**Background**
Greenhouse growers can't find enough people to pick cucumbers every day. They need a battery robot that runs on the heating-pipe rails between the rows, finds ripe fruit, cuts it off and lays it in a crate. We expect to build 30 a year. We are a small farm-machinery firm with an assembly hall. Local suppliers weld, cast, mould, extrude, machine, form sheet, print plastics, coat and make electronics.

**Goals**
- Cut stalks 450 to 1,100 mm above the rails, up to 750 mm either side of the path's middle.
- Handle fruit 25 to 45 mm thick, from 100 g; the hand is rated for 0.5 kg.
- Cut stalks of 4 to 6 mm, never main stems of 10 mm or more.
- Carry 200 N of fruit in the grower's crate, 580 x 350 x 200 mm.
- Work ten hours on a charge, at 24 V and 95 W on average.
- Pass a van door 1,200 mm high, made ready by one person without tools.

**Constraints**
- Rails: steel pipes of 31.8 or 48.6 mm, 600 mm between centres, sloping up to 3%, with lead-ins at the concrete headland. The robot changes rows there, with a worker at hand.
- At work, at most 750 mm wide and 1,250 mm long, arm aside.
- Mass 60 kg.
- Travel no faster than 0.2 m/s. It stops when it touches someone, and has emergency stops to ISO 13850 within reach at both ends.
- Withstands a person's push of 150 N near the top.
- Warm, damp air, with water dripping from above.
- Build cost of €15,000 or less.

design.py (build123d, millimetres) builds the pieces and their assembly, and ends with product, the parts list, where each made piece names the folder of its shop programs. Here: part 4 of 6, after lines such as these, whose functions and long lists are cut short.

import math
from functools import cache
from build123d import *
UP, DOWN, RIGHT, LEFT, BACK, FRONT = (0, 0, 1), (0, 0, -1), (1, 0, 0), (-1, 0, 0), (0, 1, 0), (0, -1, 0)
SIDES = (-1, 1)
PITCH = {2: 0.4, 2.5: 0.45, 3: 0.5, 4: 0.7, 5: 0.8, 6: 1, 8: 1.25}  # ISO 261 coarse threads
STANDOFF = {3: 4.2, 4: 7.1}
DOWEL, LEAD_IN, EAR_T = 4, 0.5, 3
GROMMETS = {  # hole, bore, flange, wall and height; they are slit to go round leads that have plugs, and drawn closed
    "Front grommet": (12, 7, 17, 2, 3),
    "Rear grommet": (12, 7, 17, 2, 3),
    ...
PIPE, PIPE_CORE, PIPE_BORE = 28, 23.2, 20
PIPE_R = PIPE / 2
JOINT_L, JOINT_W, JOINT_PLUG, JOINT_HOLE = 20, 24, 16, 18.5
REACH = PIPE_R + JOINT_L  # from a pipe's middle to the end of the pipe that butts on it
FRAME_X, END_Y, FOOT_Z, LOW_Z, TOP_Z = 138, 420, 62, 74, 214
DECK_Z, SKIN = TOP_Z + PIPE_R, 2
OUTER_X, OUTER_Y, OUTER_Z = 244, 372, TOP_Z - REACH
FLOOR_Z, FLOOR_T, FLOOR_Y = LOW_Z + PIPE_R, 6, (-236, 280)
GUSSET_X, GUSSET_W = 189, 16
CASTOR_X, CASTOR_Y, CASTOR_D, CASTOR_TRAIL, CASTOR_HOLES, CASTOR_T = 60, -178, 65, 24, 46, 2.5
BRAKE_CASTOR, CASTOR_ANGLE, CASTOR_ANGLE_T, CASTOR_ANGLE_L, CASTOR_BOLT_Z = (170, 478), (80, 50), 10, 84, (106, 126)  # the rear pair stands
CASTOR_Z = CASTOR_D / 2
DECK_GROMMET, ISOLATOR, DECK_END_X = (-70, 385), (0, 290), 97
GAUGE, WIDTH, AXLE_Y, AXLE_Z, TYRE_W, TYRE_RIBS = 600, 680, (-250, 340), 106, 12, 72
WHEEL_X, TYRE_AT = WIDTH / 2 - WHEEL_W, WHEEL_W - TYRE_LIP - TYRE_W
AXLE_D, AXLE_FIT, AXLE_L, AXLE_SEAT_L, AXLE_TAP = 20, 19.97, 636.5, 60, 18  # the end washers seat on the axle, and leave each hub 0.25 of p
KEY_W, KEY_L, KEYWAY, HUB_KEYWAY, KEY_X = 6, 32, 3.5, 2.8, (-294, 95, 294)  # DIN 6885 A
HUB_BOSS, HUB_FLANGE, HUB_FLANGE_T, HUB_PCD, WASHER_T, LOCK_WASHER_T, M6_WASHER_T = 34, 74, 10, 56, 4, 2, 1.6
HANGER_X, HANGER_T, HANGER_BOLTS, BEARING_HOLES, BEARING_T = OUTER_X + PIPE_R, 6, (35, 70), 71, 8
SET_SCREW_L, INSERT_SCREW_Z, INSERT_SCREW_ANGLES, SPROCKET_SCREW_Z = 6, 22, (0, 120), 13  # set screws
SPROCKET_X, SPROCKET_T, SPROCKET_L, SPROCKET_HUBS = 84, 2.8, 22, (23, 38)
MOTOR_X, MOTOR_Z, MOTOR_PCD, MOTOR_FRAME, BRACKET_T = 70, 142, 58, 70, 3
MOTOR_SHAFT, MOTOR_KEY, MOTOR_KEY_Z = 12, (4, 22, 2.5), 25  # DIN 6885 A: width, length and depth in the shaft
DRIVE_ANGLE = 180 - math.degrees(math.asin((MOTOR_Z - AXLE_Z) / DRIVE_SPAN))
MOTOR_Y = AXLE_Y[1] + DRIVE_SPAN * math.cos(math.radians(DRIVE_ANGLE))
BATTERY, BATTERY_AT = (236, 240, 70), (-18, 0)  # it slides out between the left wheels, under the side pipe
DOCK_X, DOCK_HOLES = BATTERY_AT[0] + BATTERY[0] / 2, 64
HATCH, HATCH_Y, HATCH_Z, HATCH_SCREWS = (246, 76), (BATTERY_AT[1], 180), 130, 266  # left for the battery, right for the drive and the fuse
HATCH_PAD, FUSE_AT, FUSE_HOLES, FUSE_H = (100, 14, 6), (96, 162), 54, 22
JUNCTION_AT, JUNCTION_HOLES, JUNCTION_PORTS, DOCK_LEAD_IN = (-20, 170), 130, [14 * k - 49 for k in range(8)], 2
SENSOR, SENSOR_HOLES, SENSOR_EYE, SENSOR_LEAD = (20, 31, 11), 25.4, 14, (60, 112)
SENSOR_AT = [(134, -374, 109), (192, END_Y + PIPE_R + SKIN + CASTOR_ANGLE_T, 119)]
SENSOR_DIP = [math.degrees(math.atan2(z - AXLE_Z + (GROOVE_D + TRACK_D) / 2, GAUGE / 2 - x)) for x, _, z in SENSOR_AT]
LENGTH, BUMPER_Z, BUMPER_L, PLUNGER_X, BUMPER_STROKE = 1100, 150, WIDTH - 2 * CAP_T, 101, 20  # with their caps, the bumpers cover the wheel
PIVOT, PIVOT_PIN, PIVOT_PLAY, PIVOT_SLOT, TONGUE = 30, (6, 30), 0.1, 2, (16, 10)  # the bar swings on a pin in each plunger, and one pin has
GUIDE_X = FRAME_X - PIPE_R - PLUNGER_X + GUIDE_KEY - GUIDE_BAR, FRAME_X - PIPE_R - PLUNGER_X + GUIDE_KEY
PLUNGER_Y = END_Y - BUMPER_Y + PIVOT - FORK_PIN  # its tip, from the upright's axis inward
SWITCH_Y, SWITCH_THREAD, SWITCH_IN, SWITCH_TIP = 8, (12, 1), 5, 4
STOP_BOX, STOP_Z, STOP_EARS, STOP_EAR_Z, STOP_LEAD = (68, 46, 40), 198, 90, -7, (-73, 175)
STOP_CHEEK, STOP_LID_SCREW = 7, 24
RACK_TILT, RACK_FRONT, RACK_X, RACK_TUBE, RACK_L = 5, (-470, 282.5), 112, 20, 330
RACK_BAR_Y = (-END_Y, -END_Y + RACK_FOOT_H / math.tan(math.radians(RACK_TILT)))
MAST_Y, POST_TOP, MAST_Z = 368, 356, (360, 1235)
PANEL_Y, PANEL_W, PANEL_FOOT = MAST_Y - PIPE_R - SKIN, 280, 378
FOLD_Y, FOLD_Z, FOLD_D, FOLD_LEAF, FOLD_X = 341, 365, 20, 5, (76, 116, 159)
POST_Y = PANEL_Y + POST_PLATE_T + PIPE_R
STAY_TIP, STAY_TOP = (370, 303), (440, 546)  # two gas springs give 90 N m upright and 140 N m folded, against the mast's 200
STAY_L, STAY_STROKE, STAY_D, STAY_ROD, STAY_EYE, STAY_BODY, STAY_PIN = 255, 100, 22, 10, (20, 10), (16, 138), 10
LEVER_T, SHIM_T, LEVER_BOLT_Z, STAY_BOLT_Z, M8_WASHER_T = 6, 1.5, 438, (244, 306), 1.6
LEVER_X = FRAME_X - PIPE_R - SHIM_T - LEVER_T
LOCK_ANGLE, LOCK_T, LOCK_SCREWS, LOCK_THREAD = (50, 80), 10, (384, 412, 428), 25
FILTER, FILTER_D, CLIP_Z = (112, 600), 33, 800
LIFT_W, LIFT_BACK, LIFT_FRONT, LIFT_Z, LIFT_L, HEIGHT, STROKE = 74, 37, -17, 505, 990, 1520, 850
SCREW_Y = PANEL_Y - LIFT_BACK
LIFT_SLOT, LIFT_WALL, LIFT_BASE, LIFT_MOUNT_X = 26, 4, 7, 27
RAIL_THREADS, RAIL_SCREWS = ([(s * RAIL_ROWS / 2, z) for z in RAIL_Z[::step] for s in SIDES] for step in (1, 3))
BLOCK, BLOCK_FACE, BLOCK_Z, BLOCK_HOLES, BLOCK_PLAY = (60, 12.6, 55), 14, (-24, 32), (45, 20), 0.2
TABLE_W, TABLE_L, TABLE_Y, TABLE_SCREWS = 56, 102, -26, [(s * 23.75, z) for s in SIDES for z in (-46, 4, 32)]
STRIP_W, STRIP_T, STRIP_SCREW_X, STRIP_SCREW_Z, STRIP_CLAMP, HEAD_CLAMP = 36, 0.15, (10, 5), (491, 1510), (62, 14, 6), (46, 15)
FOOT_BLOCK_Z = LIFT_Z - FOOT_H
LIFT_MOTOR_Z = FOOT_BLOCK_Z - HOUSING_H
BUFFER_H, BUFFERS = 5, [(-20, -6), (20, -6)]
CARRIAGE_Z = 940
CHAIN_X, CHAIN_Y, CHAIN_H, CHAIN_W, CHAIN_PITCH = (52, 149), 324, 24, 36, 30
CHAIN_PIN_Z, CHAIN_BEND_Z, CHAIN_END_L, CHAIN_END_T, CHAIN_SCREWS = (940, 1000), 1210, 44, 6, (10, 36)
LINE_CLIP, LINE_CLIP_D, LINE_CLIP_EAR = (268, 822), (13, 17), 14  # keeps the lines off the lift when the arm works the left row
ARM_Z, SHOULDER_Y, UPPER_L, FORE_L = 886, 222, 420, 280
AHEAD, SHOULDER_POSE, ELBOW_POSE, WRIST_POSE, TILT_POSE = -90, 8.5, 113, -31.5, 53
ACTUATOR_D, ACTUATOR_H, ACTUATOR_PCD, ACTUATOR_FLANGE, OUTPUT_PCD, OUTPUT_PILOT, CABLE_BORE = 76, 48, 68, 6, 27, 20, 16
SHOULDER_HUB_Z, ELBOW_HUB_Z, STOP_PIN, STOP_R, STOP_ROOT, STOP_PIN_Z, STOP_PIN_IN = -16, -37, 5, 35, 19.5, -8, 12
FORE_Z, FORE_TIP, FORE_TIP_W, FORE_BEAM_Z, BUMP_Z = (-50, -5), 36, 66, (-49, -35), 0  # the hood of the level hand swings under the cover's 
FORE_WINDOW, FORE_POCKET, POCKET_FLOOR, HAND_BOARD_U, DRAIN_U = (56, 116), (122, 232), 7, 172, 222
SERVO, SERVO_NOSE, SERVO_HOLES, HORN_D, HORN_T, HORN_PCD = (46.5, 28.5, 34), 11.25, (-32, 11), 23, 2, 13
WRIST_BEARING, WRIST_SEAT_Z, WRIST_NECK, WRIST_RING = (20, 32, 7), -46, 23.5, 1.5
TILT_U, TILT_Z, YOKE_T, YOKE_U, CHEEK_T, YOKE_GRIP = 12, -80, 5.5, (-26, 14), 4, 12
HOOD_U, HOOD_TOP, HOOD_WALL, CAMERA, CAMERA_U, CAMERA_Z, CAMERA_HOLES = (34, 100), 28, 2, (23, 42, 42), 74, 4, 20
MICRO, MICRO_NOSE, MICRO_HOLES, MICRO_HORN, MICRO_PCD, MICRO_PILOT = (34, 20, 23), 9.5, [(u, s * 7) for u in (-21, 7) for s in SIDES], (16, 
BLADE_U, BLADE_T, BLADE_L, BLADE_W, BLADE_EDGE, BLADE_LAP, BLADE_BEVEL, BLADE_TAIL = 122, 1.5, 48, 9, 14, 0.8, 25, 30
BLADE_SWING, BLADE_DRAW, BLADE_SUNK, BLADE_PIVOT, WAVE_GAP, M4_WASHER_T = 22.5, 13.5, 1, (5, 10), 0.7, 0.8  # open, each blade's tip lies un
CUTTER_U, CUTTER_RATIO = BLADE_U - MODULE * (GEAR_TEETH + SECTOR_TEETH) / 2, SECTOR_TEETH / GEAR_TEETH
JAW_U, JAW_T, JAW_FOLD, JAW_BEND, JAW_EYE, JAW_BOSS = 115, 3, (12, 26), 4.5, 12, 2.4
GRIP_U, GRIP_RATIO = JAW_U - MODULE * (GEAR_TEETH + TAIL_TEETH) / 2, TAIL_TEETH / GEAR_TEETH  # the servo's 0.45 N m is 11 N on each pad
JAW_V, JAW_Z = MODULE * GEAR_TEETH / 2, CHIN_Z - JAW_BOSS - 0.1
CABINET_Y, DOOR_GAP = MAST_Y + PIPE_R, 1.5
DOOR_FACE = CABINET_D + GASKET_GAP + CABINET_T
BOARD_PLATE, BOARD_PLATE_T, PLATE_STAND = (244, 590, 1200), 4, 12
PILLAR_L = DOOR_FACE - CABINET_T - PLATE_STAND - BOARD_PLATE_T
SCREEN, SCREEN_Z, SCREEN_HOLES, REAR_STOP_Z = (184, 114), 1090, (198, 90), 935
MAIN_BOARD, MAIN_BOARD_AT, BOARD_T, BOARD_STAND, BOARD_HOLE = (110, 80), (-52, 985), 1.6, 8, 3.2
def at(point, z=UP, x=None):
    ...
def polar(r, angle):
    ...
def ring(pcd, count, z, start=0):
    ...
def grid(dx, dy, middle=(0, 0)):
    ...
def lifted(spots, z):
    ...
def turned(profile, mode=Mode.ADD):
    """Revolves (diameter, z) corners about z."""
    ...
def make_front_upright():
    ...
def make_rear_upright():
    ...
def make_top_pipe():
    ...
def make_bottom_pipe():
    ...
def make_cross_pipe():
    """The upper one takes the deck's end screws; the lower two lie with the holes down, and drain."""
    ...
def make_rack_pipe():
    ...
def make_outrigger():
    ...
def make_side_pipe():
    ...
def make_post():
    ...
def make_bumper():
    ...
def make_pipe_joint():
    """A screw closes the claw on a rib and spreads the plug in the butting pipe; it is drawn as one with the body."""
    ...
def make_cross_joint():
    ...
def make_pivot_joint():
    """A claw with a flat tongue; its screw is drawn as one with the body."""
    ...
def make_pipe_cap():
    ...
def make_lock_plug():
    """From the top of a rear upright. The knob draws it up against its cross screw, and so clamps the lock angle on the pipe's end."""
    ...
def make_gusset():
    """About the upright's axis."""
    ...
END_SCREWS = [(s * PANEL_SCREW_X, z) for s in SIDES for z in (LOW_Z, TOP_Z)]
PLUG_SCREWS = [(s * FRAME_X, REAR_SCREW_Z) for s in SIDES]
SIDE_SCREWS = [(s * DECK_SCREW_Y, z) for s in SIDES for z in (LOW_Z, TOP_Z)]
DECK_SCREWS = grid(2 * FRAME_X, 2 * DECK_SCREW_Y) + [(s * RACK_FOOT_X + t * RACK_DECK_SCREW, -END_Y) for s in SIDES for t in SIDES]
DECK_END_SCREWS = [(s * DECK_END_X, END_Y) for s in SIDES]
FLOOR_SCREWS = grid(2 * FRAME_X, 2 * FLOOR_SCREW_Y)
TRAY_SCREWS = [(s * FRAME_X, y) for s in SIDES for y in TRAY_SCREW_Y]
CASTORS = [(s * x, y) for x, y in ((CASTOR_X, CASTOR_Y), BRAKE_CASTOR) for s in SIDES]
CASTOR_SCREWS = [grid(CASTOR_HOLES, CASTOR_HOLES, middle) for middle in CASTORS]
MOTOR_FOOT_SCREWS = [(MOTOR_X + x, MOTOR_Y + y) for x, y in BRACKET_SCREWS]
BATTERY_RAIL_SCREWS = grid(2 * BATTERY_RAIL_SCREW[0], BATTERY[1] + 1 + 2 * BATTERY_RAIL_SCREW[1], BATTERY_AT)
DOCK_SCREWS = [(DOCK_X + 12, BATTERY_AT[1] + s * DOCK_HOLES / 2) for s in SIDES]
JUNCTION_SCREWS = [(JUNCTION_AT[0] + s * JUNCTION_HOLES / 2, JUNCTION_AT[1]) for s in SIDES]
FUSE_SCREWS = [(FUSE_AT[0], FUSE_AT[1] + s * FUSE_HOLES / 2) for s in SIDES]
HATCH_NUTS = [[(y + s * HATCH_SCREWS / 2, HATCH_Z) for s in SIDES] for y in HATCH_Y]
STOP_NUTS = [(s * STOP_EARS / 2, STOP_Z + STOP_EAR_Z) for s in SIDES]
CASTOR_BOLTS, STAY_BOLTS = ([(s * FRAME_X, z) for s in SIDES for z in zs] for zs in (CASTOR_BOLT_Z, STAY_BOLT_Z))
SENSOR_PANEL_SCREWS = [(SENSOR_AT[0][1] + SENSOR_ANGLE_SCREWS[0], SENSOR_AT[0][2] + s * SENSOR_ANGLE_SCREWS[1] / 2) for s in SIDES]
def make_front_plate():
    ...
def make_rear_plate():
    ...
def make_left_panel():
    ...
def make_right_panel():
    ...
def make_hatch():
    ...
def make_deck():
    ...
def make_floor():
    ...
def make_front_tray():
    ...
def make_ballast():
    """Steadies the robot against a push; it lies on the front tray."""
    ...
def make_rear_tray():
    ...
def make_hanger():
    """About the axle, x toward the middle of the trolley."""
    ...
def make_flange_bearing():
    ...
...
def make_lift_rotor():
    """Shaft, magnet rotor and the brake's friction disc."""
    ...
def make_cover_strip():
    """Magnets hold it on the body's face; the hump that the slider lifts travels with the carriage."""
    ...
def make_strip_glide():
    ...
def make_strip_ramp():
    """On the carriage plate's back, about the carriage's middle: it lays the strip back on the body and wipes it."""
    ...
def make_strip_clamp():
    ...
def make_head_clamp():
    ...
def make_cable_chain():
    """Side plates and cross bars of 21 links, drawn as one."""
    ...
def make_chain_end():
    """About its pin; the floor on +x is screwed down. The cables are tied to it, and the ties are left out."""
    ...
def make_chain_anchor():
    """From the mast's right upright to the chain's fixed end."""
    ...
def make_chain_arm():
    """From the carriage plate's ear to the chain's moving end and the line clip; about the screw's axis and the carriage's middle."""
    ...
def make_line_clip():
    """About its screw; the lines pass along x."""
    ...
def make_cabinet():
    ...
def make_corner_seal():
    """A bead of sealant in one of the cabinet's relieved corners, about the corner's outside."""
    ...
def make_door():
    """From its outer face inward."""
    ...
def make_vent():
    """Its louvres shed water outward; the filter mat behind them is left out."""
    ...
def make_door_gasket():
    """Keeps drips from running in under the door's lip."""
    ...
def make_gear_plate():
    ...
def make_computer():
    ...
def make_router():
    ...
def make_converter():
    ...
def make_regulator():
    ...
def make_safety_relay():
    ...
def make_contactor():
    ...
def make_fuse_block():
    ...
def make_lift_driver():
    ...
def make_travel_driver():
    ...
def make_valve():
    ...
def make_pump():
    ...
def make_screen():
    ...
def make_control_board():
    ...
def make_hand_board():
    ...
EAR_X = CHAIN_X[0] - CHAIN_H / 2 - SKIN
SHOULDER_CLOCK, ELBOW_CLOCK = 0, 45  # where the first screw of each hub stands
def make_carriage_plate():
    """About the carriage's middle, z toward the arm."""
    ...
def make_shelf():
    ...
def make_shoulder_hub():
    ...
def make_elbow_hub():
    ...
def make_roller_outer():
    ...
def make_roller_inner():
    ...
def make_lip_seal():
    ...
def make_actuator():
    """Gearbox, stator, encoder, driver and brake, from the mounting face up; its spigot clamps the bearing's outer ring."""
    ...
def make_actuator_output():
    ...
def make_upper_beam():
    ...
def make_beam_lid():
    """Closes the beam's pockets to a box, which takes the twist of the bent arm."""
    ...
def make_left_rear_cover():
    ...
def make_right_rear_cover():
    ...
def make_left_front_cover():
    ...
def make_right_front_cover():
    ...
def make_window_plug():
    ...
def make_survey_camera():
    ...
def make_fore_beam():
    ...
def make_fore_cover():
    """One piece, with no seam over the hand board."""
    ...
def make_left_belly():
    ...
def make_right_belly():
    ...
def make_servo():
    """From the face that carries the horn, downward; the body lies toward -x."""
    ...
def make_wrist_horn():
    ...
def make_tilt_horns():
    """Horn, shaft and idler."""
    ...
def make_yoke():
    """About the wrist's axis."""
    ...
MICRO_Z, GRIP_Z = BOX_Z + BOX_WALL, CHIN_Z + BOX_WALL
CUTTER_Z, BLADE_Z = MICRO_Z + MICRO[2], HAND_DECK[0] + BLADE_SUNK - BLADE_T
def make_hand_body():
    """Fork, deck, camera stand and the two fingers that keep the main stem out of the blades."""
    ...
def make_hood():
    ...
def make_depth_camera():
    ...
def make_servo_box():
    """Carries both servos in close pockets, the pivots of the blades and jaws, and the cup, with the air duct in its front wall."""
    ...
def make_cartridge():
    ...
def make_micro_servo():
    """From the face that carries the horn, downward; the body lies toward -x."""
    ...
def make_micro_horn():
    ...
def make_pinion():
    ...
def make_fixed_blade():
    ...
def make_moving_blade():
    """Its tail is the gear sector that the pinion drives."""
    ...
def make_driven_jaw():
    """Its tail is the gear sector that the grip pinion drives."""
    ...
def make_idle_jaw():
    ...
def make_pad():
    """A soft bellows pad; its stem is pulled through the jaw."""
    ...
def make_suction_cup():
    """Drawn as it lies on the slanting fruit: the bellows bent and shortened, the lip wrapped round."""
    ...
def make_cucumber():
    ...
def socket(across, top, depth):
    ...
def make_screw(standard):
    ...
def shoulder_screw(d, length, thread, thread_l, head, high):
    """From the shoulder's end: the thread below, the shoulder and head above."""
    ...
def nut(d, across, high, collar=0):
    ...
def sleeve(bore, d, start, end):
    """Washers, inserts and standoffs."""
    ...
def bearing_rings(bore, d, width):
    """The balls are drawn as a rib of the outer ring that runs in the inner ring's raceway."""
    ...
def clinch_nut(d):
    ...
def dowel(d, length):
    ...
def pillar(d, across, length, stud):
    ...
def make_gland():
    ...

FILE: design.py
def make_set_screw():
    with BuildPart() as part:
        turned([(0, 0), (3.2, 0), (4, -0.4), (4, 0.8 - SET_SCREW_L), (2.5, -SET_SCREW_L), (0, -SET_SCREW_L)])
        socket(2, 0, 2.5)
    return part.part


def make_buffer():
    with BuildPart() as part:
        turned([(0, 0), (10, 0), (8.4, -BUFFER_H), (0, -BUFFER_H)])
    return part.part


def make_o_ring():
    with BuildPart() as part:
        Torus((WRIST_NECK + WRIST_RING) / 2, WRIST_RING / 2)
    return part.part


# ---- The list of pieces

PROFILE, SHEET, PLATE, STAINLESS = "aluminium 6063-T6", "aluminium 5052-H32", "aluminium 6061-T6", "stainless steel 304"
BRIGHT, WHITE, BLACK, STEEL, WHITE_PRINT, GREY_PRINT, DARK = "aluminium", "white paint", "black paint", "stainless steel", "#eceeea plastic", "#9ea3a0 plastic", "black plastic"

MADE = {  # function, material, finish
    "Front upright": (make_front_upright, PROFILE, BRIGHT),
    "Rear upright": (make_rear_upright, PROFILE, BRIGHT),
    "Top pipe": (make_top_pipe, PROFILE, BRIGHT),
    "Bottom pipe": (make_bottom_pipe, PROFILE, BRIGHT),
    "Cross pipe": (make_cross_pipe, PROFILE, BRIGHT),
    "Rack pipe": (make_rack_pipe, PROFILE, BRIGHT),
    "Outrigger": (make_outrigger, PROFILE, BRIGHT),
    "Side pipe": (make_side_pipe, PROFILE, BRIGHT),
    "Post": (make_post, PROFILE, BRIGHT),
    "Bumper": (make_bumper, PROFILE, BRIGHT),
    "Lock plug": (make_lock_plug, "stainless steel 303", STEEL),
    "Gusset": (make_gusset, SHEET, BLACK),
    "Front plate": (make_front_plate, SHEET, "#d4d6d8 paint"),
    "Rear plate": (make_rear_plate, SHEET, WHITE),
    "Right panel": (make_right_panel, SHEET, WHITE),
    "Left panel": (make_left_panel, SHEET, WHITE),
    "Hatch": (make_hatch, SHEET, WHITE),
    "Deck": (make_deck, SHEET, WHITE),
    "Floor": (make_floor, SHEET, BRIGHT),
    "Hanger": (make_hanger, SHEET, BRIGHT),
    "Axle": (make_axle, "stainless steel 303", STEEL),
    "Wheel": (make_wheel, "acetal (POM)", DARK),
    "Tyre": (make_tyre, "rubber EPDM", "black rubber"),
    "Wheel hub": (make_wheel_hub, PLATE, BRIGHT),
    "Motor bracket": (make_motor_bracket, STAINLESS, STEEL),
    "Front tray": (make_front_tray, SHEET, BRIGHT),
    "Ballast": (make_ballast, "steel C45", BLACK),
    "Rear tray": (make_rear_tray, SHEET, BRIGHT),
    "Battery rail": (make_battery_rail, PROFILE, BRIGHT),
    "Left castor bracket": (make_left_castor_bracket, PLATE, BRIGHT),
    "Right castor bracket": (make_right_castor_bracket, PLATE, BRIGHT),
    "Sensor bracket": (make_sensor_bracket, PROFILE, BRIGHT),
    "Plunger": (make_plunger, PLATE, BRIGHT),
    "Slotted plunger": (make_slotted_plunger, PLATE, BRIGHT),
    "Collar": (make_collar, "acetal (POM)", "white plastic"),
    "Bumper spring": (make_bumper_spring, STAINLESS, STEEL),
    "Guide": (make_guide, PLATE, BLACK),
    "Rack rail": (make_rack_rail, PROFILE, BRIGHT),
    "Rack bar": (make_rack_bar, PLATE, BRIGHT),
    "Rack foot": (make_rack_foot, PLATE, BRIGHT),
    "Crate lip": (make_crate_lip, "PA12", GREY_PRINT),
    "Crate rest": (make_crate_rest, SHEET, BRIGHT),
    "Mast rest": (make_mast_rest, SHEET, BRIGHT),
    "Mast upright": (make_mast_upright, PROFILE, BRIGHT),
    "Rung": (make_rung, PROFILE, BRIGHT),
    "Hinge beam": (make_hinge_beam, PLATE, BLACK),
    "Fold lever": (make_fold_lever, STAINLESS, STEEL),
    "Lever shim": (make_lever_shim, STAINLESS, STEEL),
    "Left stay bracket": (make_left_stay_bracket, SHEET, BRIGHT),
    "Right stay bracket": (make_right_stay_bracket, SHEET, BRIGHT),
    "Mast panel": (make_mast_panel, SHEET, "#ece8f0 paint"),
    "Post plate": (make_post_plate, SHEET, WHITE),
    "Post tie": (make_post_tie, SHEET, WHITE),
    "Lock angle": (make_lock_angle, PLATE, BRIGHT),
    "Lift body": (make_lift_body, PROFILE, BRIGHT),
    "Slider": (make_slider, PLATE, BRIGHT),
    "Lift foot": (make_lift_foot, PLATE, BRIGHT),
    "Lift head": (make_lift_head, PLATE, BRIGHT),
    "Motor housing": (make_motor_housing, PLATE, BRIGHT),
    "Strip ramp": (make_strip_ramp, "PA12", DARK),
    "Strip clamp": (make_strip_clamp, SHEET, BRIGHT),
    "Head clamp": (make_head_clamp, PLATE, BRIGHT),
    "Chain anchor": (make_chain_anchor, STAINLESS, STEEL),
    "Chain arm": (make_chain_arm, STAINLESS, STEEL),
    "Cabinet": (make_cabinet, SHEET, WHITE),
    "Door": (make_door, SHEET, WHITE),
    "Gear plate": (make_gear_plate, SHEET, BRIGHT),
    "Control board": (make_control_board, "FR4", "green plastic"),
    "Hand board": (make_hand_board, "FR4", "green plastic"),
    "Carriage plate": (make_carriage_plate, PLATE, BRIGHT),
    "Shelf": (make_shelf, PLATE, BRIGHT),
    "Shoulder hub": (make_shoulder_hub, PLATE, BRIGHT),
    "Elbow hub": (make_elbow_hub, PLATE, BRIGHT),
    "Upper beam": (make_upper_beam, PLATE, BRIGHT),
    "Beam lid": (make_beam_lid, SHEET, BRIGHT),
    "Left rear cover": (make_left_rear_cover, "PA12", WHITE_PRINT),
    "Right rear cover": (make_right_rear_cover, "PA12", WHITE_PRINT),
    "Left front cover": (make_left_front_cover, "PA12", WHITE_PRINT),
    "Right front cover": (make_right_front_cover, "PA12", WHITE_PRINT),
    "Fore beam": (make_fore_beam, PLATE, BRIGHT),
    "Fore cover": (make_fore_cover, "PA12", WHITE_PRINT),
    "Left belly": (make_left_belly, "PA12", WHITE_PRINT),
    "Right belly": (make_right_belly, "PA12", WHITE_PRINT),
    "Yoke": (make_yoke, PLATE, BLACK),
    "Hand body": (make_hand_body, "PA12", WHITE_PRINT),
    "Hood": (make_hood, "PA12", WHITE_PRINT),
    "Servo box": (make_servo_box, "PA12", GREY_PRINT),
    "Pinion": (make_pinion, "stainless steel 420", STEEL),
    "Fixed blade": (make_fixed_blade, "stainless steel 420", STEEL),
    "Moving blade": (make_moving_blade, "stainless steel 420", STEEL),
    "Driven jaw": (make_driven_jaw, "stainless steel 420", "blackened steel"),
    "Idle jaw": (make_idle_jaw, "stainless steel 420", "blackened steel"),
}

SCREWS = {  # metric screws without a lock nut have a locking patch to DIN 267-28, which is not drawn
    "ISO7380 M3x6": ["Control board screw", "Hand board screw", "Screen screw", "Stop lid screw"],
    "ISO7380 M3x8": ["Filter screw", "Cover screw", "Fore cover screw", "Beam lid screw"],
    "ISO7380 M3x12": ["Tie edge screw"],
    "ISO7380 M3x20": ["Barrel screw"],
    "ISO7380 M4x6": ["Deck end screw", "Sensor bracket screw", "Line clip screw"],
    "ISO7380 M4x8": ["Gusset screw", "Gusset tip screw", "Panel screw", "Tray screw", "Hatch screw", "Deck screw", "Stop box screw", "Bay screw", "Mast panel screw", "Ear screw", "Unit screw", "Cabinet screw", "Door screw"],
    "ISO7380 M4x10": ["Floor screw", "Front plate screw", "Rear plate screw", "Rest screw", "Crate rest screw", "Anchor screw"],
    "ISO7380 M4x16": ["Lock angle screw"],
    "ISO7380 M5x8": ["Castor screw"],
    "ISO7380 M5x10": ["Rack rail screw", "Post plate screw", "Tie screw", "Ballast screw"],
    "ISO7380 M5x12": ["Brake castor screw"],
    "ISO7380 M5x16": ["Plug screw"],
    "ISO7380 M5x40": ["Lift bolt"],
    "ISO7380 M6x45": ["Hanger bolt", "Stay bolt", "Lever bolt"],
    "ISO7380 M6x50": ["Beam bolt", "Castor bolt"],
    "ISO7380 M8x20": ["Axle screw", "Plunger screw"],
    "ISO7380 M8x25": ["Bearing bolt"],
    "ISO4762 M2x6": ["Grip servo screw", "Cutter servo screw"],
    "ISO4762 M2x8": ["Pinion screw"],
    "ISO4762 M2.5x8": ["Tilt servo screw", "Fork screw"],
    "ISO4762 M2.5x16": ["Wrist servo screw", "Yoke screw"],
    "ISO4762 M3x8": ["Head clamp screw"],
    "ISO4762 M3x10": ["Ramp screw"],
    "ISO4762 M3x12": ["Actuator screw", "Belly screw", "Camera screw"],
    "ISO4762 M3x16": ["Sensor screw"],
    "ISO4762 M4x12": ["Block screw", "Ball nut screw", "Table screw"],
    "ISO4762 M4x16": ["Lift motor screw", "Shelf screw", "Fore beam screw"],
    "ISO4762 M4x25": ["Output screw", "Rear bar screw"],
    "ISO4762 M4x30": ["Foot screw", "Head screw", "Housing screw"],
    "ISO4762 M4x45": ["Front bar screw"],
    "ISO4762 M4x60": ["Foot bolt"],
    "ISO4762 M5x8": ["Bracket screw"],
    "ISO4762 M5x12": ["Gearmotor screw"],
    "ISO4762 M5x16": ["Heel screw"],
    "ISO4762 M5x35": ["Guide screw"],
    "ISO4762 M6x25": ["Wheel screw"],
    "ISO10642 M3x8": ["Chain screw"],
    "ISO10642 M3x12": ["Strip screw"],
    "ISO10642 M4x12": ["Rail screw"],
    "ISO10642 M5x10": ["Lower hinge screw"],
    "ISO10642 M5x16": ["Upper hinge screw"],
    "TAPPING 2.9x9.5": ["Hood screw", "Lip screw"],
    "TAPPING 2.9x16": ["Servo box screw"],
}


def threads(d, spots, way, depth, male=False, pitch=None):
    return [{"male": male, "d": d, "pitch": pitch or PITCH[d], "from": list(spot), "to": list(Vector(spot) + Vector(way) * depth)} for spot in spots]


def standard_parts():
    """Shape and name of each part that is made to a standard."""
    table = {name: (make_screw(size), size) for size, names in SCREWS.items() for name in names}
    for name, size, bore in (("Foot bearing", 6000, (10, 26, 8)), ("Head bearing", 608, (8, 22, 7)), ("Wrist bearing", 6804, WRIST_BEARING)):
        for ring_name, shape in zip(("inner", "outer"), bearing_rings(*bore)):
            table[f"{name} {ring_name}"] = shape, f"BEARING {size}"
    for names, build, size in (
        (["Bearing nut", "Stay pin nut"], lambda: nut(8, 13, 6.8, 2.4), "ISO7040 M8"),
        (["Hanger nut", "Castor nut", "Stay nut", "Lever nut"], lambda: nut(6, 10, 5.2, 1.8), "ISO7040 M6"),
        (["Wheel washer"], lambda: sleeve(6.4, 12, 0, M6_WASHER_T), "ISO7089 M6"),
        (["Deck washer"], lambda: sleeve(4.3, 9, 0, M4_WASHER_T), "ISO7089 M4"),
        (["Stay washer"], lambda: sleeve(8.4, 16, 0, M8_WASHER_T), "ISO7089 M8"),
        (["Switch nut"], lambda: nut(12, 18, 6), "ISO4035 M12x1"),
        (["Gland nut"], lambda: nut(12, 18, 6), "ISO4035 M12x1.5"),
        (["Antenna nut"], lambda: nut(8, 13, 4), "ISO4035 M8"),
        (["Hatch nut", "Stop box nut"], lambda: clinch_nut(4), "CLINCH M4"),
        (["Plate standoff"], lambda: sleeve(4, STANDOFF[4], 0, PLATE_STAND), "STANDOFF M4x12"),
        (["Board standoff"], lambda: sleeve(3, STANDOFF[3], 0, PLATE_STAND), "STANDOFF M3x12"),
        (["Blade insert"], lambda: sleeve(4, 5, -6, 0), "INSERT M4x6"),
        (["Jaw insert"], lambda: sleeve(3, 4, -5, 0), "INSERT M3x5"),
        (["Insert set screw", "Sprocket set screw"], make_set_screw, "ISO4026 M4x6"),
        (["Buffer"], make_buffer, "FOOT 10x5"),
        (["Gland"], make_gland, "GLAND M12"),
        (["Wrist seal"], make_o_ring, "ORING 23.5x1.5"),
        (["Hub dowel", "Lift dowel"], lambda: dowel(DOWEL, 16), "ISO2338 4x16"),
        (["Bumper pin"], lambda: dowel(*PIVOT_PIN), "ISO2338 6x30"),
        (["Heel dowel"], lambda: dowel(DOWEL, 20), "ISO2338 4x20"),
    ):
        table.update({name: (build(), size) for name in names})
    return table

def bought_units():
    """Shape, trade name, material, finish, grams and threads of each part that is bought from a catalogue."""
    origin = [(0, 0, 0)]
    clamp = "inner clamp joint for 28 mm ribbed pipe, with its screw", "aluminium A380", BRIGHT, 36, threads(4, [(0, -PIPE_R, JOINT_HOLE)], BACK, PIPE)
    flange, castor, hinge = "stainless flange bearing unit KFL004, sealed, with two set screws", "swivel castor 65 mm, 50 kg", "steel flag hinge 80 x 20, black, {} hand"
    braked, stay = "swivel castor 65 mm, 50 kg, with total lock", "damped gas spring 10/22, stroke 100, 1000 N, with eyes"
    switch = "sealed plunger limit switch M12 x 1, 24 V 1 A, two positive-opening contacts"
    gearmotor, motor = "brushless gear motor 24 V 60 W, 30:1, with Hall encoder and spring brake", "servo motor 24 V 100 W, frame 60, with power-off brake and multi-turn absolute encoder"
    guide, screw, roller = "wide miniature linear guide MGW15, rail tapped from below, two blocks", "rolled ball screw 12 x 10 with flanged nut and machined ends", "crossed roller bearing 35 x 60 x 10"
    actuator = "hollow-shaft actuator 24 V 100 W (18 to 36 V), planetary 36:1, IP54, with power-off brake, absolute encoder and CAN driver"
    wrist, tilt, micro = "smart servo 12 V 4.1 N m, 350:1, RS-485", "smart servo 12 V 4.1 N m, 350:1, RS-485, with idler", "micro smart servo 12 V 0.9 N m, 290:1, RS-485"
    station, chain, element = "emergency stop station, two NC contacts 24 V 3 A", "energy chain 18 x 30, R50, 21 links, with end brackets", "vacuum filter with water trap bowl, 4 mm ports"
    servo_threads = [t for z, way in ((0, DOWN), (-SERVO[2], UP)) for t in threads(2.5, [(SERVO_HOLES[0], s * SERVO_HOLES[1], z) for s in SIDES], way, 6)]
    horn_threads = [threads(2.5, ring(HORN_PCD, 4, z, 45), way, 4.8) for z, way in ((HORN_T, DOWN), (-SERVO[2] - HORN_T, UP))]
    micro_threads = [t for z, way in ((0, DOWN), (-MICRO[2], UP)) for t in threads(2, lifted(MICRO_HOLES, z), way, 5)]
    table = {
        "Cross joint": (make_cross_joint(), "cross clamp for 28 mm ribbed pipe, with its screw", "aluminium A380", BRIGHT, 30, []),
        "Bumper joint": (make_pivot_joint(), "pivot clamp joint for 28 mm ribbed pipe, with its screw", "aluminium A380", BRIGHT, 24, []),
        "Rail cap": (make_rail_cap(), "end plug for 20 x 20 x 2 tube", "TPE", "light grey plastic", 2, []),
        "Flange bearing": (make_flange_bearing(), flange, STAINLESS, STEEL, 130, []),
        "Bearing insert": (make_bearing_insert(), flange, STAINLESS, STEEL, 70, [t for angle in INSERT_SCREW_ANGLES for t in threads(4, [(*polar(16, angle), INSERT_SCREW_Z)], (*polar(-1, angle), 0), 6)]),
        "Axle lock washer": (sleeve(8.7, 13.5, 0, LOCK_WASHER_T), "wedge-locking washer pair M8, DIN 25201, stainless", STAINLESS, STEEL, 1, []),
        "Castor plate": (make_castor_plate(), castor, "steel DC01", "zinc steel", 90, []),
        "Castor fork": (make_castor_fork(), castor, "steel DC01", "zinc steel", 80, []),
        "Castor wheel": (make_castor_wheel(), castor, "PA6", DARK, 55, []),
        "Brake castor plate": (make_castor_plate(), braked, "steel DC01", "zinc steel", 90, []),
        "Brake castor fork": (make_brake_fork(), braked, "steel DC01", "zinc steel", 110, []),
        "Brake castor wheel": (make_castor_wheel(), braked, "PA6", DARK, 55, []),
        "Gearmotor": (make_gearmotor(), gearmotor, "aluminium A380", BLACK, 1900, threads(5, ring(MOTOR_PCD, 4, 0, 45), DOWN, 12)),
        "Gearmotor shaft": (make_gearmotor_shaft(), gearmotor, "steel C45", "steel", 60, []),
        "Motor key": (make_motor_key(), "parallel key DIN 6885 A 4 x 4 x 22", STAINLESS, STEEL, 3, []),
        "Motor sprocket": (make_motor_sprocket(), "sprocket 04C, 15 teeth, with keyway, nickel plated", "steel C45", "steel", 55, threads(4, [(MOTOR_SHAFT / 2, 0, SPROCKET_SCREW_Z)], RIGHT, 5.5)),
        "Axle sprocket": (make_axle_sprocket(), "sprocket 04C, 27 teeth, with keyway, nickel plated", "steel C45", "steel", 165, threads(4, [(AXLE_D / 2, 0, SPROCKET_SCREW_Z)], RIGHT, 9)),
        "Drive chain": (make_drive_chain(), "roller chain 04C, 54 links with connecting link, nickel plated", "steel C45", "steel", 48, []),
        "Main fuse": (make_main_fuse(), "sealed fuse holder with 30 A fuse, 32 V", "PA6", DARK, 45, []),
        "Hatch pad": (make_hatch_pad(), "self-adhesive EPDM foam strip 14 x 6", "foam", "black rubber", 2, []),
        "Thumb screw": (make_thumb_screw(), "knurled thumb screw DIN 464 M4 x 8", STAINLESS, STEEL, 8, threads(4, origin, DOWN, 8, True)),
        "Battery": (make_battery(), "lithium-ion battery 25.2 V 47.7 Ah with protection and thermistor", "ABS", "dark grey plastic", 5700, []),
        "Dock": (make_dock(), "battery dock connector 32 V 40 A, with lead-in", "PA6", DARK, 60, []),
        "Junction": (make_junction(), "sensor junction box, M8 ports, 24 V", "PA6", DARK, 130, []),
        "Rail sensor": (make_rail_sensor(), "laser distance sensor 24 V, 50 to 500 mm, IP67", "ABS", DARK, 20, []),
        "Isolator": (make_isolator(), "battery isolator switch 32 V 40 A, 22 mm mounting", "PA6", "#2a7fd4 plastic", 60, threads(22, origin, DOWN, 14, True, 1)),
        "Guide bush": (make_guide_bush(), "flanged dry-running bush 25 x 28 x 11.5, PTFE lined", "phosphor bronze", "brass", 14, []),
        "Bumper switch": (make_bumper_switch(), switch, STAINLESS, STEEL, 24, threads(SWITCH_THREAD[0], [(0, 0, -SWITCH_IN)], UP, SWITCH_IN + 28, True, SWITCH_THREAD[1])),
        "Switch tip": (make_switch_tip(), switch, "stainless steel 420", STEEL, 1, []),
        "Stop box": (make_stop_box(), station, "PC", "#e4e4e0 plastic", 70, threads(3, [(s * STOP_LID_SCREW, 0, STOP_BOX[2]) for s in SIDES], DOWN, 5)),
        "Stop button": (make_stop_button(), station, "PC", "#c0202c plastic", 40, []),
        "Rear stop button": (make_stop_button(), "emergency stop button 22 mm, two NC contacts 24 V 3 A", "PC", "#c0202c plastic", 40, threads(22, origin, DOWN, 12, True, 1)),
        "Reset button": (make_push_button(), "push button 22 mm, IP65, one NO contact 24 V 3 A", "PC", "#2a7fd4 plastic", 30, threads(22, origin, DOWN, 12, True, 1)),
        "Release button": (make_push_button(), "push button 22 mm, IP65, one NO contact 24 V 3 A", "PC", DARK, 30, threads(22, origin, DOWN, 12, True, 1)),
        "Crate": (make_crate(), "harvest crate 580 x 350 x 200", "PP", "#3a404a plastic", 1800, []),
        "Right hinge pin": (make_right_hinge_pin(), hinge.format("right"), "steel C45", BLACK, 165, []),
        "Right hinge eye": (make_right_hinge_eye(), hinge.format("right"), "steel C45", BLACK, 125, []),
        "Left hinge pin": (make_left_hinge_pin(), hinge.format("left"), "steel C45", BLACK, 165, []),
        "Left hinge eye": (make_left_hinge_eye(), hinge.format("left"), "steel C45", BLACK, 125, []),
        "Gas spring": (make_gas_spring(), stay, "steel C45", BLACK, 190, []),
        "Gas spring rod": (make_gas_spring_rod(), stay, "steel C45", "chrome", 100, []),
        "Lever pin": (shoulder_screw(STAY_PIN, STAY_EYE[1] + 2 * PIVOT_PLAY, 8, LEVER_T, 16, 5), "shoulder screw 10 x 10.2, M8 x 6", STAINLESS, STEEL, 16, threads(8, origin, DOWN, LEVER_T, True)),
        "Stay pin": (shoulder_screw(STAY_PIN, STAY_EYE[1] + 2 * PIVOT_PLAY, 8, 18, 16, 5), "shoulder screw 10 x 10.2, M8 x 18", STAINLESS, STEEL, 20, threads(8, origin, DOWN, 18, True)),
        "Lock knob": (make_lock_knob(), "star knob 32 with stud M8 x 25", STAINLESS, DARK, 25, threads(8, origin, DOWN, LOCK_THREAD, True)),
        "Blind plug": (make_blind_plug(), "blind plug for 13 mm hole", "rubber EPDM", "black rubber", 1, []),
        "Strap clip": (make_strap_clip(), "strap clip for 28 mm ribbed pipe, with its screw", "aluminium A380", BRIGHT, 30, []),
        "Filter head": (make_filter_head(), element, "PA6", DARK, 25, threads(3, [(x - FILTER[0], 0, z - FILTER[1]) for x, z in FILTER_SCREWS], FRONT, 7)),
        "Filter bowl": (make_filter_bowl(), element, "PC", "#1d4a44 plastic", 25, []),
        "Antenna": (make_antenna(), "Wi-Fi rod antenna with M8 bulkhead stud", "ABS", DARK, 22, threads(8, origin, DOWN, 9, True)),
        "Guide rail": (make_guide_rail(), guide, "stainless steel 420", STEEL, 2850, threads(4, [(x, LIFT_BACK - LIFT_BASE, z) for x, z in RAIL_THREADS], FRONT, 7)),
        "Guide block": (make_guide_block(), guide, "stainless steel 420", STEEL, 145, threads(4, [(x, BLOCK_FACE, z) for x, z in grid(*BLOCK_HOLES)], BACK, 5)),
        "Ball screw": (make_ball_screw(), screw, "steel C45", "steel", 850, threads(10, [(0, 0, -16)], DOWN, 11, True, 1)),
        "Ball nut": (make_ball_nut(), screw, "steel C45", "steel", 130, []),
        "Lock nut": (make_lock_nut(), "bearing lock nut M10 x 1", "steel C45", "blackened steel", 8, threads(10, origin, DOWN, 8, pitch=1)),
        "Coupling": (make_coupling(), "clamp coupling 25 x 34, bores 8 and 10", PLATE, BRIGHT, 35, []),
        "Lift motor": (make_lift_motor(), motor, "aluminium A380", BLACK, 300, []),
        "Lift brake": (make_lift_brake(), motor, "aluminium A380", "#85888c paint", 480, []),
        "Lift encoder": (make_lift_encoder(), motor, "PA6", DARK, 70, []),
        "Lift rotor": (make_lift_rotor(), motor, "steel C45", "steel", 220, []),
        "Cover strip": (make_cover_strip(), "magnetic stainless sealing band 36 x 0.15, cut to length and punched", "stainless steel 420", STEEL, 44, []),
        "Strip magnet": (make_strip_magnet(), "self-adhesive magnetic tape 3 x 1.1", "PVC", DARK, 12, []),
        "Strip glide": (make_strip_glide(), "self-adhesive polyamide glide tape 36 x 0.3", "PA6", "white plastic", 1, []),
        "Line clip": (make_line_clip(), "screw-on cable clip, bore 13", "PA6", DARK, 3, []),
        "Cable chain": (make_cable_chain(), chain, "PA6", DARK, 260, []),
        "Computer": (make_computer(), "fanless vision computer 12 V 25 W", PLATE, BLACK, 650, []),
        "Router": (make_router(), "LTE and Wi-Fi router 12 V 4 W", "ABS", "dark grey plastic", 180, []),
        "Converter": (make_converter(), "DC converter 18 to 36 V in, 12 V 60 W out", PLATE, BRIGHT, 190, []),
        "Regulator": (make_regulator(), "DC converter 18 to 36 V in, regulated 24 V 60 W out", PLATE, BRIGHT, 190, []),
        "Safety relay": (make_safety_relay(), "two-channel safety relay 24 V, with monitored manual reset", "PA6", "yellow plastic", 150, []),
        "Contactor": (make_contactor(), "DC contactor 32 V 40 A, coil 24 V, with mirror contact", "PA6", "light grey plastic", 260, []),
        "Fuse block": (make_fuse_block(), "blade fuse block with return bar, 32 V, five fused branches", "PA6", DARK, 120, []),
        "Lift driver": (make_lift_driver(), "servo driver 18 to 36 V 10 A, CAN, with regulated brake output", PLATE, BLACK, 220, []),
        "Travel driver": (make_travel_driver(), "brushless driver 18 to 36 V 8 A, CAN, with regulated brake output and release input", PLATE, BLACK, 200, []),
        "Valve": (make_valve(), "3/2 vacuum valve 24 V 2 W, with vacuum switch", "PA6", "light grey plastic", 60, []),
        "Pump": (make_pump(), "diaphragm vacuum pump 24 V 10 W", "PA6", DARK, 300, []),
        "Screen": (make_screen(), "touch panel 7 inch 12 V 5 W", "ABS", DARK, 450, threads(3, lifted(grid(*SCREEN_HOLES), 0), UP, 5.5)),
        "Door gasket": (make_door_gasket(), "self-adhesive EPDM foam strip 8 x 3", "foam", "black rubber", 8, []),
        "Door pillar": (pillar(4, 7, PILLAR_L, 10), "hexagon pillar M4 x 100, male and female", STAINLESS, STEEL, 32, threads(4, origin, DOWN, 10, True) + threads(4, [(0, 0, PILLAR_L)], DOWN, 10)),
        "Vent": (make_vent(), "snap-in louvred vent with filter mat, 120 x 40, IP54", "ABS", "light grey plastic", 25, []),
        "Corner seal": (make_corner_seal(), "neutral-cure silicone sealant", "silicone", "white plastic", 4, []),
        "Hub stop": (dowel(STOP_PIN, 18), "hardened stainless dowel ISO 8734 5 x 18", "stainless steel 420", STEEL, 3, []),
        "Beam pin": (dowel(STOP_PIN, 24), "hardened stainless dowel ISO 8734 5 x 24", "stainless steel 420", STEEL, 4, []),
        "Window plug": (make_window_plug(), "blanking grommet for a 16 x 34 hole in 2.5 mm wall", "rubber EPDM", "black rubber", 3, []),
        "Cartridge": (make_cartridge(), "push-in cartridge for 4 mm tube", "brass C360", "brass", 3, []),
        "Roller outer ring": (make_roller_outer(), roller, "bearing steel 100Cr6", "steel", 70, []),
        "Roller inner ring": (make_roller_inner(), roller, "bearing steel 100Cr6", "steel", 60, []),
        "Lip seal": (make_lip_seal(), "lip seal 42 x 52 x 4", "rubber NBR", "black rubber", 3, []),
        "Actuator": (make_actuator(), actuator, PLATE, BLACK, 550, []),
        "Actuator output": (make_actuator_output(), actuator, "steel C45", "steel", 110, threads(4, ring(OUTPUT_PCD, 4, -2), UP, 8.5)),
        "Survey camera": (make_survey_camera(), "USB barrel camera 5 V 1 W", "ABS", DARK, 8, []),
        "Board pillar": (pillar(3, 5.5, BOARD_STAND, 6), "hexagon pillar M3 x 8, male and female", "brass C360", "brass", 2, threads(3, origin, DOWN, 6, True) + threads(3, [(0, 0, BOARD_STAND)], DOWN, 6)),
        "Wrist servo": (make_servo(), wrist, "PA6", DARK, 72, servo_threads),
        "Wrist horn": (make_wrist_horn(), wrist, PLATE, BRIGHT, 10, horn_threads[0]),
        "Tilt servo": (make_servo(), tilt, "PA6", DARK, 72, servo_threads),
        "Tilt horns": (make_tilt_horns(), tilt, PLATE, BLACK, 14, horn_threads[0] + horn_threads[1]),
        "Depth camera": (make_depth_camera(), "short-range depth camera, USB 5 V 2 W", PLATE, "dark grey paint", 60, threads(3, [(0, s * CAMERA_HOLES / 2, 0) for s in SIDES], RIGHT, 5)),
        "Micro servo": (make_micro_servo(), micro, "PA6", DARK, 20, micro_threads),
        "Micro horn": (make_micro_horn(), micro, PLATE, DARK, 3, threads(2, ring(MICRO_PCD, 4, MICRO_HORN[1]), DOWN, 2.9)),
        "Pad": (make_pad(), "bellows gripper pad 26 mm", "silicone", "#1f6fc4 rubber", 2, []),
        "Suction cup": (make_suction_cup(), "bellows suction cup 18 mm", "silicone", "#1f6fc4 rubber", 2, []),
        "Blade pivot": (shoulder_screw(*BLADE_PIVOT, 4, 5, 9, 3), "shoulder screw 5 x 10, M4", STAINLESS, STEEL, 3, threads(4, origin, DOWN, 5, True)),
        "Wave washer": (sleeve(5.3, 10, 0, WAVE_GAP), "stainless wave spring 5.3 x 10, free height 1.4, 20 N at 0.7", STAINLESS, STEEL, 0.1, []),  # the ring that its waves fill when fitted
        "Jaw pivot": (shoulder_screw(4, JAW_T + 0.2, 3, 4, 7, 3), "shoulder screw 4 x 3.2, M3", STAINLESS, STEEL, 2, threads(3, origin, DOWN, 4, True)),
        "Cucumber": (make_cucumber(), "cucumber", "HDPE", "#243a16 plastic", 100, []),
    }
    for names, row in (
        (["Bottom joint", "Top joint", "Cross pipe joint", "Rack pipe joint", "Side joint", "Post joint", "Rung joint"], lambda: (make_pipe_joint(), *clamp)),
        (["Upright cap", "Outrigger cap", "Bumper cap", "Mast cap"], lambda: (make_pipe_cap(), "end cap for 28 mm pipe", "TPE", "light grey plastic", 2, [])),
        (["Front key", "Rear key", "Sprocket key"], lambda: (make_key(), "parallel key DIN 6885 A 6 x 6 x 32", STAINLESS, STEEL, 9, [])),
        (["Axle washer", "Plunger washer"], lambda: (sleeve(8.4, 30, 0, WASHER_T), "shaft end washer 8.4 x 30 x 4, stainless", STAINLESS, STEEL, 20, [])),
        (["Isolator nut", "Button nut"], lambda: (nut(22, 27, 5), "panel nut M22 x 1", "PA6", DARK, 2, threads(22, origin, UP, 5, pitch=1))),
        (["Chain end"], lambda: (make_chain_end(), chain, "PA6", "light grey plastic", 12, threads(3, [(CHAIN_H / 2, s * CHAIN_SCREWS[0], -CHAIN_SCREWS[1]) for s in SIDES], LEFT, CHAIN_END_T))),
    ):
        table.update({name: row() for name in names})
    for name, size in GROMMETS.items():
        table[name] = grommet(*size), f"grommet for {size[0]} mm hole in {size[3]} mm wall", "rubber EPDM", "black rubber", math.ceil(size[2] ** 2 / 200), []
    return table


def catalogue():
    """Each piece's shape, and its entry for the product."""
    shapes, entries = {}, {}
    for name, (build, material, finish) in MADE.items():
        shapes[name], entries[name] = build(), {"folder": name.lower().replace(" ", "_"), "material": material, "finish": finish}
    for name, (shape, size) in standard_parts().items():
        shapes[name], entries[name] = shape, {"bought": size, **({"material": STAINLESS, "finish": STEEL} if size.startswith(("ISO", "DIN")) else {})}
    for name, (shape, sold_as, material, finish, grams, cut) in bought_units().items():
        shapes[name], entries[name] = shape, {"bought": sold_as, "material": material, "finish": finish, "grams": grams, **({"threads": cut} if cut else {})}
    for name, shape in shapes.items():
        shape.label = name
    entries["Cucumber"]["prop"] = True
    entries["Cover strip"]["flexible"] = entries["Wave washer"]["flexible"] = True
    entries["Cable chain"]["flexible"] = True  # its rigid links are hinged, and roll up and down with the carriage
    return shapes, entries


def facing(spots, way, frame=Location()):
    return [frame * at(spot, way) for spot in spots]


def corner(s, t, x, y, z):
    """A frame at one of the trolley's four corners: x outward, y toward the middle."""
    return at((s * x, t * y, z), (0, 0, -s * t), (s, 0, 0))


if __name__ == "__main__":
    part, pieces = catalogue()
    corners = [(s, t) for t in SIDES for s in SIDES]
    ends = [(-1, -END_Y, LOW_Z), (1, END_Y, LOW_Z), (1, END_Y, TOP_Z)]
    axles = [at((0, y, AXLE_Z), RIGHT, BACK) for y in AXLE_Y]
    hubs = [[at((s * HANGER_X, y, AXLE_Z), (s, 0, 0), (0, s, 0)) for s in SIDES] for y in AXLE_Y]
    wheels = [[hub * Pos(0, 0, WHEEL_X - HANGER_X) for hub in pair] for pair in hubs]
    axle_ends = [hub * Pos(0, 0, AXLE_L / 2 - HANGER_X) for pair in hubs for hub in pair]
    bearings = [hub * Rot(0, 180, 0) for pair in hubs for hub in pair]
    guides = [corner(s, t, PLUNGER_X, END_Y, BUMPER_Z) for s, t in corners]
    switches = [guide * at((GUIDE_X[0], SWITCH_Y, 0), LEFT, BACK) for guide in guides]
    plungers = [guide * at((0, PLUNGER_Y, 0), BACK, RIGHT) for guide in guides]
    sensors = [at(spot, side, (polar(1, -dip)[0], 0, polar(1, -dip)[1])) for spot, side, dip in zip(SENSOR_AT, (FRONT, BACK), SENSOR_DIP)]
    back_y, stay_x = END_Y + PIPE_R + SKIN, LEVER_X - PIVOT_PLAY - STAY_EYE[1] / 2
    stay_way = Vector(0, *STAY_TIP) - Vector(0, *STAY_TOP)
    stay_tops, stay_tips = ([at((s * stay_x, *eye), stay_way, RIGHT) for s in SIDES] for eye in (STAY_TOP, STAY_TIP))
    front, rear = at((0, -END_Y - PIPE_R, 0), FRONT, RIGHT), at((0, END_Y + PIPE_R, 0), BACK, LEFT)
    right, left = at((FRAME_X + PIPE_R, 0, 0), RIGHT, BACK), at((-FRAME_X - PIPE_R - SKIN, 0, 0), RIGHT, BACK)
    deck, floor = Pos(0, 0, DECK_Z + SKIN), Pos(0, 0, FLOOR_Z + FLOOR_T)
    motor = at((MOTOR_X, MOTOR_Y, MOTOR_Z), RIGHT, BACK)
    sprockets = [motor * Pos(0, 0, SPROCKET_X - MOTOR_X), axles[1] * Pos(0, 0, SPROCKET_X)]
    trays = [Pos(0, 0, LOW_Z - PIPE_R) * Rot(0, 0, turn) for turn in (180, 0)]
    rack = Pos(0, *RACK_FRONT) * Rot(-RACK_TILT, 0, 0)
    rails = [rack * at((s * RACK_X, 0, -RACK_TUBE / 2), BACK, (s, 0, 0)) for s in SIDES]
    panel, fold = at((0, PANEL_Y, 0), FRONT, RIGHT), Pos(0, FOLD_Y, FOLD_Z)
    lift = Pos(0, SCREW_Y, 0)
    foot, head, slider, lift_motor = (lift * Pos(0, 0, z) for z in (FOOT_BLOCK_Z, LIFT_Z + LIFT_L, CARRIAGE_Z, LIFT_MOTOR_Z))
    clamps = [lift * at((0, LIFT_FRONT - STRIP_T, z), FRONT, RIGHT) for z in STRIP_SCREW_Z]
    chain_ends = [Pos(x, CHAIN_Y, z) * Rot(0, 0, turn) for x, z, turn in zip(CHAIN_X, CHAIN_PIN_Z, (180, 0))]
    cabinet = at((0, CABINET_Y, 0), BACK, LEFT)
    gear, door = cabinet * Pos(0, 0, PLATE_STAND + BOARD_PLATE_T), cabinet * Pos(0, 0, DOOR_FACE)
    table, chain_arm = slider * at((0, TABLE_Y, 0), FRONT, RIGHT), slider * at((EAR_X, 0, 0), RIGHT, BACK)
    line_clip = chain_arm * Pos(LINE_CLIP[0] - SCREW_Y, LINE_CLIP[1] + LINE_CLIP_EAR - CARRIAGE_Z, SKIN)
    shoulder = Pos(0, SHOULDER_Y, ARM_Z) * Rot(0, 0, AHEAD)
    upper = shoulder * Rot(0, 0, SHOULDER_POSE)
    arm_joints = [upper, upper * Pos(UPPER_L, 0, 0)]
    fore = arm_joints[1] * Rot(0, 0, ELBOW_POSE)
    joint_hubs = [shoulder * Rot(0, 0, SHOULDER_CLOCK), fore * Rot(0, 0, ELBOW_CLOCK)]
    wrist = fore * Pos(FORE_L, 0, 0) * Rot(0, 0, WRIST_POSE)
    wrist_horn = at((0, 0, WRIST_SEAT_Z + WRIST_BEARING[2] + HORN_T), DOWN, RIGHT)
    tilt = wrist * Pos(TILT_U, 0, TILT_Z)
    hand, tilt_horn = tilt * Rot(0, TILT_POSE, 0), at((0, SERVO[2] / 2, 0), BACK, RIGHT)
    cutter, gripper = hand * Pos(CUTTER_U, 0, CUTTER_Z), hand * at((GRIP_U, JAW_V, GRIP_Z), DOWN, LEFT)
    pinions, blade = [servo * Pos(0, 0, MICRO_HORN[1]) for servo in (cutter, gripper)], hand * Pos(BLADE_U, 0, BLADE_Z) * Rot(0, 0, -BLADE_SWING / 2)
    jaws = [hand * Pos(JAW_U, s * JAW_V, JAW_Z) for s in SIDES]
    pocket_floor = FORE_BEAM_Z[0] + POCKET_FLOOR

    assembly = Compound(children=[
        *[at((s * FRAME_X, -END_Y, FOOT_Z), UP, (s, 0, 0)) * part["Front upright"] for s in SIDES],  # Front upright
        *[at((s * FRAME_X, END_Y, FOOT_Z), UP, (s, 0, 0)) * part["Rear upright"] for s in SIDES],  # Rear upright
        *[at((s * FRAME_X, t * END_Y, FOOT_Z), DOWN) * part["Upright cap"] for s, t in corners],  # Upright cap
        *[Pos(s * FRAME_X, END_Y, POST_TOP) * part["Lock plug"] for s in SIDES],  # Lock plug
        *[at((s * FRAME_X, 0, LOW_Z), (0, s, 0), (-s, 0, 0)) * part["Bottom pipe"] for s in SIDES],  # Bottom pipe
        *[at((s * FRAME_X, t * END_Y, LOW_Z), (0, -t, 0), UP) * part["Bottom joint"] for s in SIDES for t in SIDES],  # Bottom joint
        *[at((s * FRAME_X, 0, TOP_Z), (0, s, 0), (-s, 0, 0)) * part["Top pipe"] for s in SIDES],  # Top pipe
        *[at((s * FRAME_X, t * END_Y, TOP_Z), (0, -t, 0), UP) * part["Top joint"] for s in SIDES for t in SIDES],  # Top joint
        *[at((0, y, z), RIGHT, BACK if z == TOP_Z else FRONT) * part["Cross pipe"] for _, y, z in ends],  # Cross pipe
        *[at((s * FRAME_X, y, z), (-s, 0, 0), (0, 0, s * t)) * part["Cross pipe joint"] for t, y, z in ends for s in SIDES],  # Cross pipe joint
        *[at((0, y, TOP_Z), RIGHT, BACK) * part["Rack pipe"] for y in RACK_BAR_Y],  # Rack pipe
        *[at((s * FRAME_X, y, TOP_Z), (-s, 0, 0), across) * part["Rack pipe joint"] for y, across in zip(RACK_BAR_Y, (UP, BACK)) for s in SIDES],  # Rack pipe joint
        *[at((s * FRAME_X, POST_Y, TOP_Z + REACH)) * part["Post"] for s in SIDES],  # Post
        *[at((s * FRAME_X, POST_Y, TOP_Z), UP, (0, s, 0)) * part["Post joint"] for s in SIDES],  # Post joint
        *[at((0, t * OUTER_Y, OUTER_Z), (-t, 0, 0), (0, -t, 0)) * part["Outrigger"] for t in SIDES],  # Outrigger
        *[at((s * FRAME_X, t * OUTER_Y, OUTER_Z)) * part["Cross joint"] for s, t in corners],  # Cross joint
        *[at((s * HANGER_X, t * OUTER_Y, OUTER_Z), (s, 0, 0)) * part["Outrigger cap"] for s, t in corners],  # Outrigger cap
        *[at((s * OUTER_X, 0, OUTER_Z), BACK, LEFT) * part["Side pipe"] for s in SIDES],  # Side pipe
        *[at((s * OUTER_X, t * OUTER_Y, OUTER_Z), (0, -t, 0), (t, 0, 0)) * part["Side joint"] for s in SIDES for t in SIDES],  # Side joint
        *[corner(s, t, FRAME_X, END_Y, OUTER_Z) * part["Gusset"] for s, t in corners],  # Gusset
        *[at((s * (FRAME_X + PIPE_R + SKIN), t * END_Y, OUTER_Z), (s, 0, 0)) * part["Gusset screw"] for s, t in corners],  # Gusset screw
        *[at((s * GUSSET_X, t * (OUTER_Y + PIPE_R + SKIN), OUTER_Z), (0, t, 0)) * part["Gusset tip screw"] for s, t in corners],  # Gusset tip screw
        front * part["Front plate"],  # Front plate-1
        *[place * part["Front plate screw"] for place in facing(lifted(END_SCREWS, SKIN), UP, front)],  # Front plate screw
        *[place * part["Stop box nut"] for place in facing(lifted(STOP_NUTS, 0), DOWN, front)],  # Stop box nut
        front * Pos(*STOP_LEAD, SKIN) * part["Front grommet"],  # Front grommet-1
        front * Pos(0, STOP_Z, SKIN) * part["Stop box"],  # Stop box-1
        front * Pos(0, STOP_Z, SKIN + STOP_BOX[2]) * part["Stop button"],  # Stop button-1
        *[place * part["Stop box screw"] for place in facing(lifted(STOP_NUTS, SKIN + EAR_T), UP, front)],  # Stop box screw
        *[front * Pos(s * STOP_LID_SCREW, STOP_Z, SKIN + STOP_BOX[2]) * part["Stop lid screw"] for s in SIDES],  # Stop lid screw
        rear * part["Rear plate"],  # Rear plate-1
        *[place * part["Rear plate screw"] for place in facing(lifted(END_SCREWS, SKIN), UP, rear)],  # Rear plate screw
        *[place * part["Plug screw"] for place in facing(lifted(PLUG_SCREWS, SKIN), UP, rear)],  # Plug screw
        rear * Pos(-SENSOR_LEAD[0], SENSOR_LEAD[1], SKIN) * part["Rear grommet"],  # Rear grommet-1
        right * part["Right panel"],  # Right panel-1
        left * part["Left panel"],  # Left panel-1
        *[at((s * (FRAME_X + PIPE_R + SKIN), y, z), (s, 0, 0)) * part["Panel screw"] for s in SIDES for y, z in SIDE_SCREWS],  # Panel screw

        *[place * part["Hatch nut"] for place in facing(lifted(HATCH_NUTS[0], SKIN), UP, left) + facing(lifted(HATCH_NUTS[1], 0), DOWN, right)],  # Hatch nut
        *[side * Pos(y, HATCH_Z, s * SKIN) * part["Hatch"] for side, y, s in zip((left, right), HATCH_Y, SIDES)],  # Hatch
        left * Pos(HATCH_Y[0], HATCH_Z) * part["Hatch pad"],  # Hatch pad-1
        *[place * part["Thumb screw"] for place in facing(lifted(HATCH_NUTS[0], -SKIN), DOWN, left)],  # Thumb screw
        *[place * part["Hatch screw"] for place in facing(lifted(HATCH_NUTS[1], 2 * SKIN), UP, right)],  # Hatch screw
        Pos(0, 0, DECK_Z) * part["Deck"],  # Deck-1
        *[place * part["Deck screw"] for place in facing(lifted(DECK_SCREWS, 0), UP, deck)],  # Deck screw
        *[place * part["Deck washer"] for place in facing(lifted(DECK_END_SCREWS, 0), UP, deck)],  # Deck washer
        *[place * part["Deck end screw"] for place in facing(lifted(DECK_END_SCREWS, M4_WASHER_T), UP, deck)],  # Deck end screw
        deck * Pos(*DECK_GROMMET) * part["Deck grommet"],  # Deck grommet-1
        deck * Pos(*ISOLATOR) * part["Isolator"],  # Isolator-1
        at((*ISOLATOR, DECK_Z), DOWN) * part["Isolator nut"],  # Isolator nut-1
        Pos(0, 0, FLOOR_Z) * part["Floor"],  # Floor-1
        *[place * part["Floor screw"] for place in facing(lifted(FLOOR_SCREWS, 0), UP, floor)],  # Floor screw
        *[Pos(x, y, FLOOR_Z) * part["Castor plate"] for x, y in CASTORS[:2]],  # Castor plate
        *[Pos(x, y, FLOOR_Z) * part["Castor fork"] for x, y in CASTORS[:2]],  # Castor fork
        *[at((x, y - CASTOR_TRAIL, CASTOR_Z), RIGHT) * part["Castor wheel"] for x, y in CASTORS[:2]],  # Castor wheel
        *[place * part["Castor screw"] for spots in CASTOR_SCREWS[:2] for place in facing(lifted(spots, FLOOR_Z - CASTOR_T), DOWN)],  # Castor screw
        Pos(0, back_y, FLOOR_Z) * part["Left castor bracket"],  # Left castor bracket-1
        Pos(0, back_y, FLOOR_Z) * part["Right castor bracket"],  # Right castor bracket-1
        *[at((x, back_y + CASTOR_ANGLE_T, z), BACK) * part["Castor bolt"] for x, z in CASTOR_BOLTS],  # Castor bolt
        *[at((x, END_Y - PIPE_R, z), FRONT) * part["Castor nut"] for x, z in CASTOR_BOLTS],  # Castor nut
        *[Pos(x, y, FLOOR_Z) * part["Brake castor plate"] for x, y in CASTORS[2:]],  # Brake castor plate
        *[Pos(x, y, FLOOR_Z) * part["Brake castor fork"] for x, y in CASTORS[2:]],  # Brake castor fork
        *[at((x, y - CASTOR_TRAIL, CASTOR_Z), RIGHT) * part["Brake castor wheel"] for x, y in CASTORS[2:]],  # Brake castor wheel
        *[place * part["Brake castor screw"] for spots in CASTOR_SCREWS[2:] for place in facing(lifted(spots, FLOOR_Z - CASTOR_T), DOWN)],  # Brake castor screw
        *[floor * at((BATTERY_AT[0], BATTERY_AT[1] + s * (BATTERY[1] + 1) / 2, 0), UP, (s, 0, 0)) * part["Battery rail"] for s in SIDES],  # Battery rail
        floor * Pos(DOCK_X, BATTERY_AT[1]) * part["Dock"],  # Dock-1
        floor * Pos(*JUNCTION_AT) * part["Junction"],  # Junction-1
        floor * Pos(*FUSE_AT) * part["Main fuse"],  # Main fuse-1
        *[place * part["Bay screw"] for place in facing(lifted(BATTERY_RAIL_SCREWS, SKIN) + lifted(DOCK_SCREWS + JUNCTION_SCREWS + FUSE_SCREWS, EAR_T), UP, floor)],  # Bay screw
        floor * Pos(*BATTERY_AT) * part["Battery"],  # Battery-1
        at((FRAME_X + PIPE_R, *SENSOR_AT[0][1:]), BACK, DOWN) * part["Sensor bracket"],  # Sensor bracket-1
        *[place * part["Sensor bracket screw"] for place in facing(lifted(SENSOR_PANEL_SCREWS, SKIN), UP, right)],  # Sensor bracket screw
        *[sensor * part["Rail sensor"] for sensor in sensors],  # Rail sensor
        *[sensor * Pos(0, s * SENSOR_HOLES / 2, SENSOR[2]) * part["Sensor screw"] for sensor in sensors for s in SIDES],  # Sensor screw
        Pos(MOTOR_X, MOTOR_Y, MOTOR_Z) * part["Motor bracket"],  # Motor bracket-1
        *[place * part["Bracket screw"] for place in facing(lifted(MOTOR_FOOT_SCREWS, BRACKET_T), UP, floor)],  # Bracket screw
        motor * part["Gearmotor"],  # Gearmotor-1
        motor * part["Gearmotor shaft"],  # Gearmotor shaft-1
        *[place * part["Gearmotor screw"] for place in facing(ring(MOTOR_PCD, 4, BRACKET_T, 45), UP, motor)],  # Gearmotor screw
        motor * part["Motor key"],  # Motor key-1
        sprockets[0] * part["Motor sprocket"],  # Motor sprocket-1
        sprockets[1] * part["Axle sprocket"],  # Axle sprocket-1
        *[hub * at((shaft / 2 + SET_SCREW_L, 0, SPROCKET_SCREW_Z), RIGHT) * part["Sprocket set screw"] for hub, shaft in zip(sprockets, (MOTOR_SHAFT, AXLE_D))],  # Sprocket set screw
        axles[1] * Pos(0, 0, KEY_X[1]) * part["Sprocket key"],  # Sprocket key-1
        sprockets[1] * Pos(0, 0, SPROCKET_T / 2) * Rot(0, 0, DRIVE_ANGLE) * part["Drive chain"],  # Drive chain-1
        trays[0] * part["Front tray"],  # Front tray-1
        trays[1] * part["Rear tray"],  # Rear tray-1
        *[place * part["Tray screw"] for under in trays for place in facing(lifted(TRAY_SCREWS, -SKIN), DOWN, under)],  # Tray screw
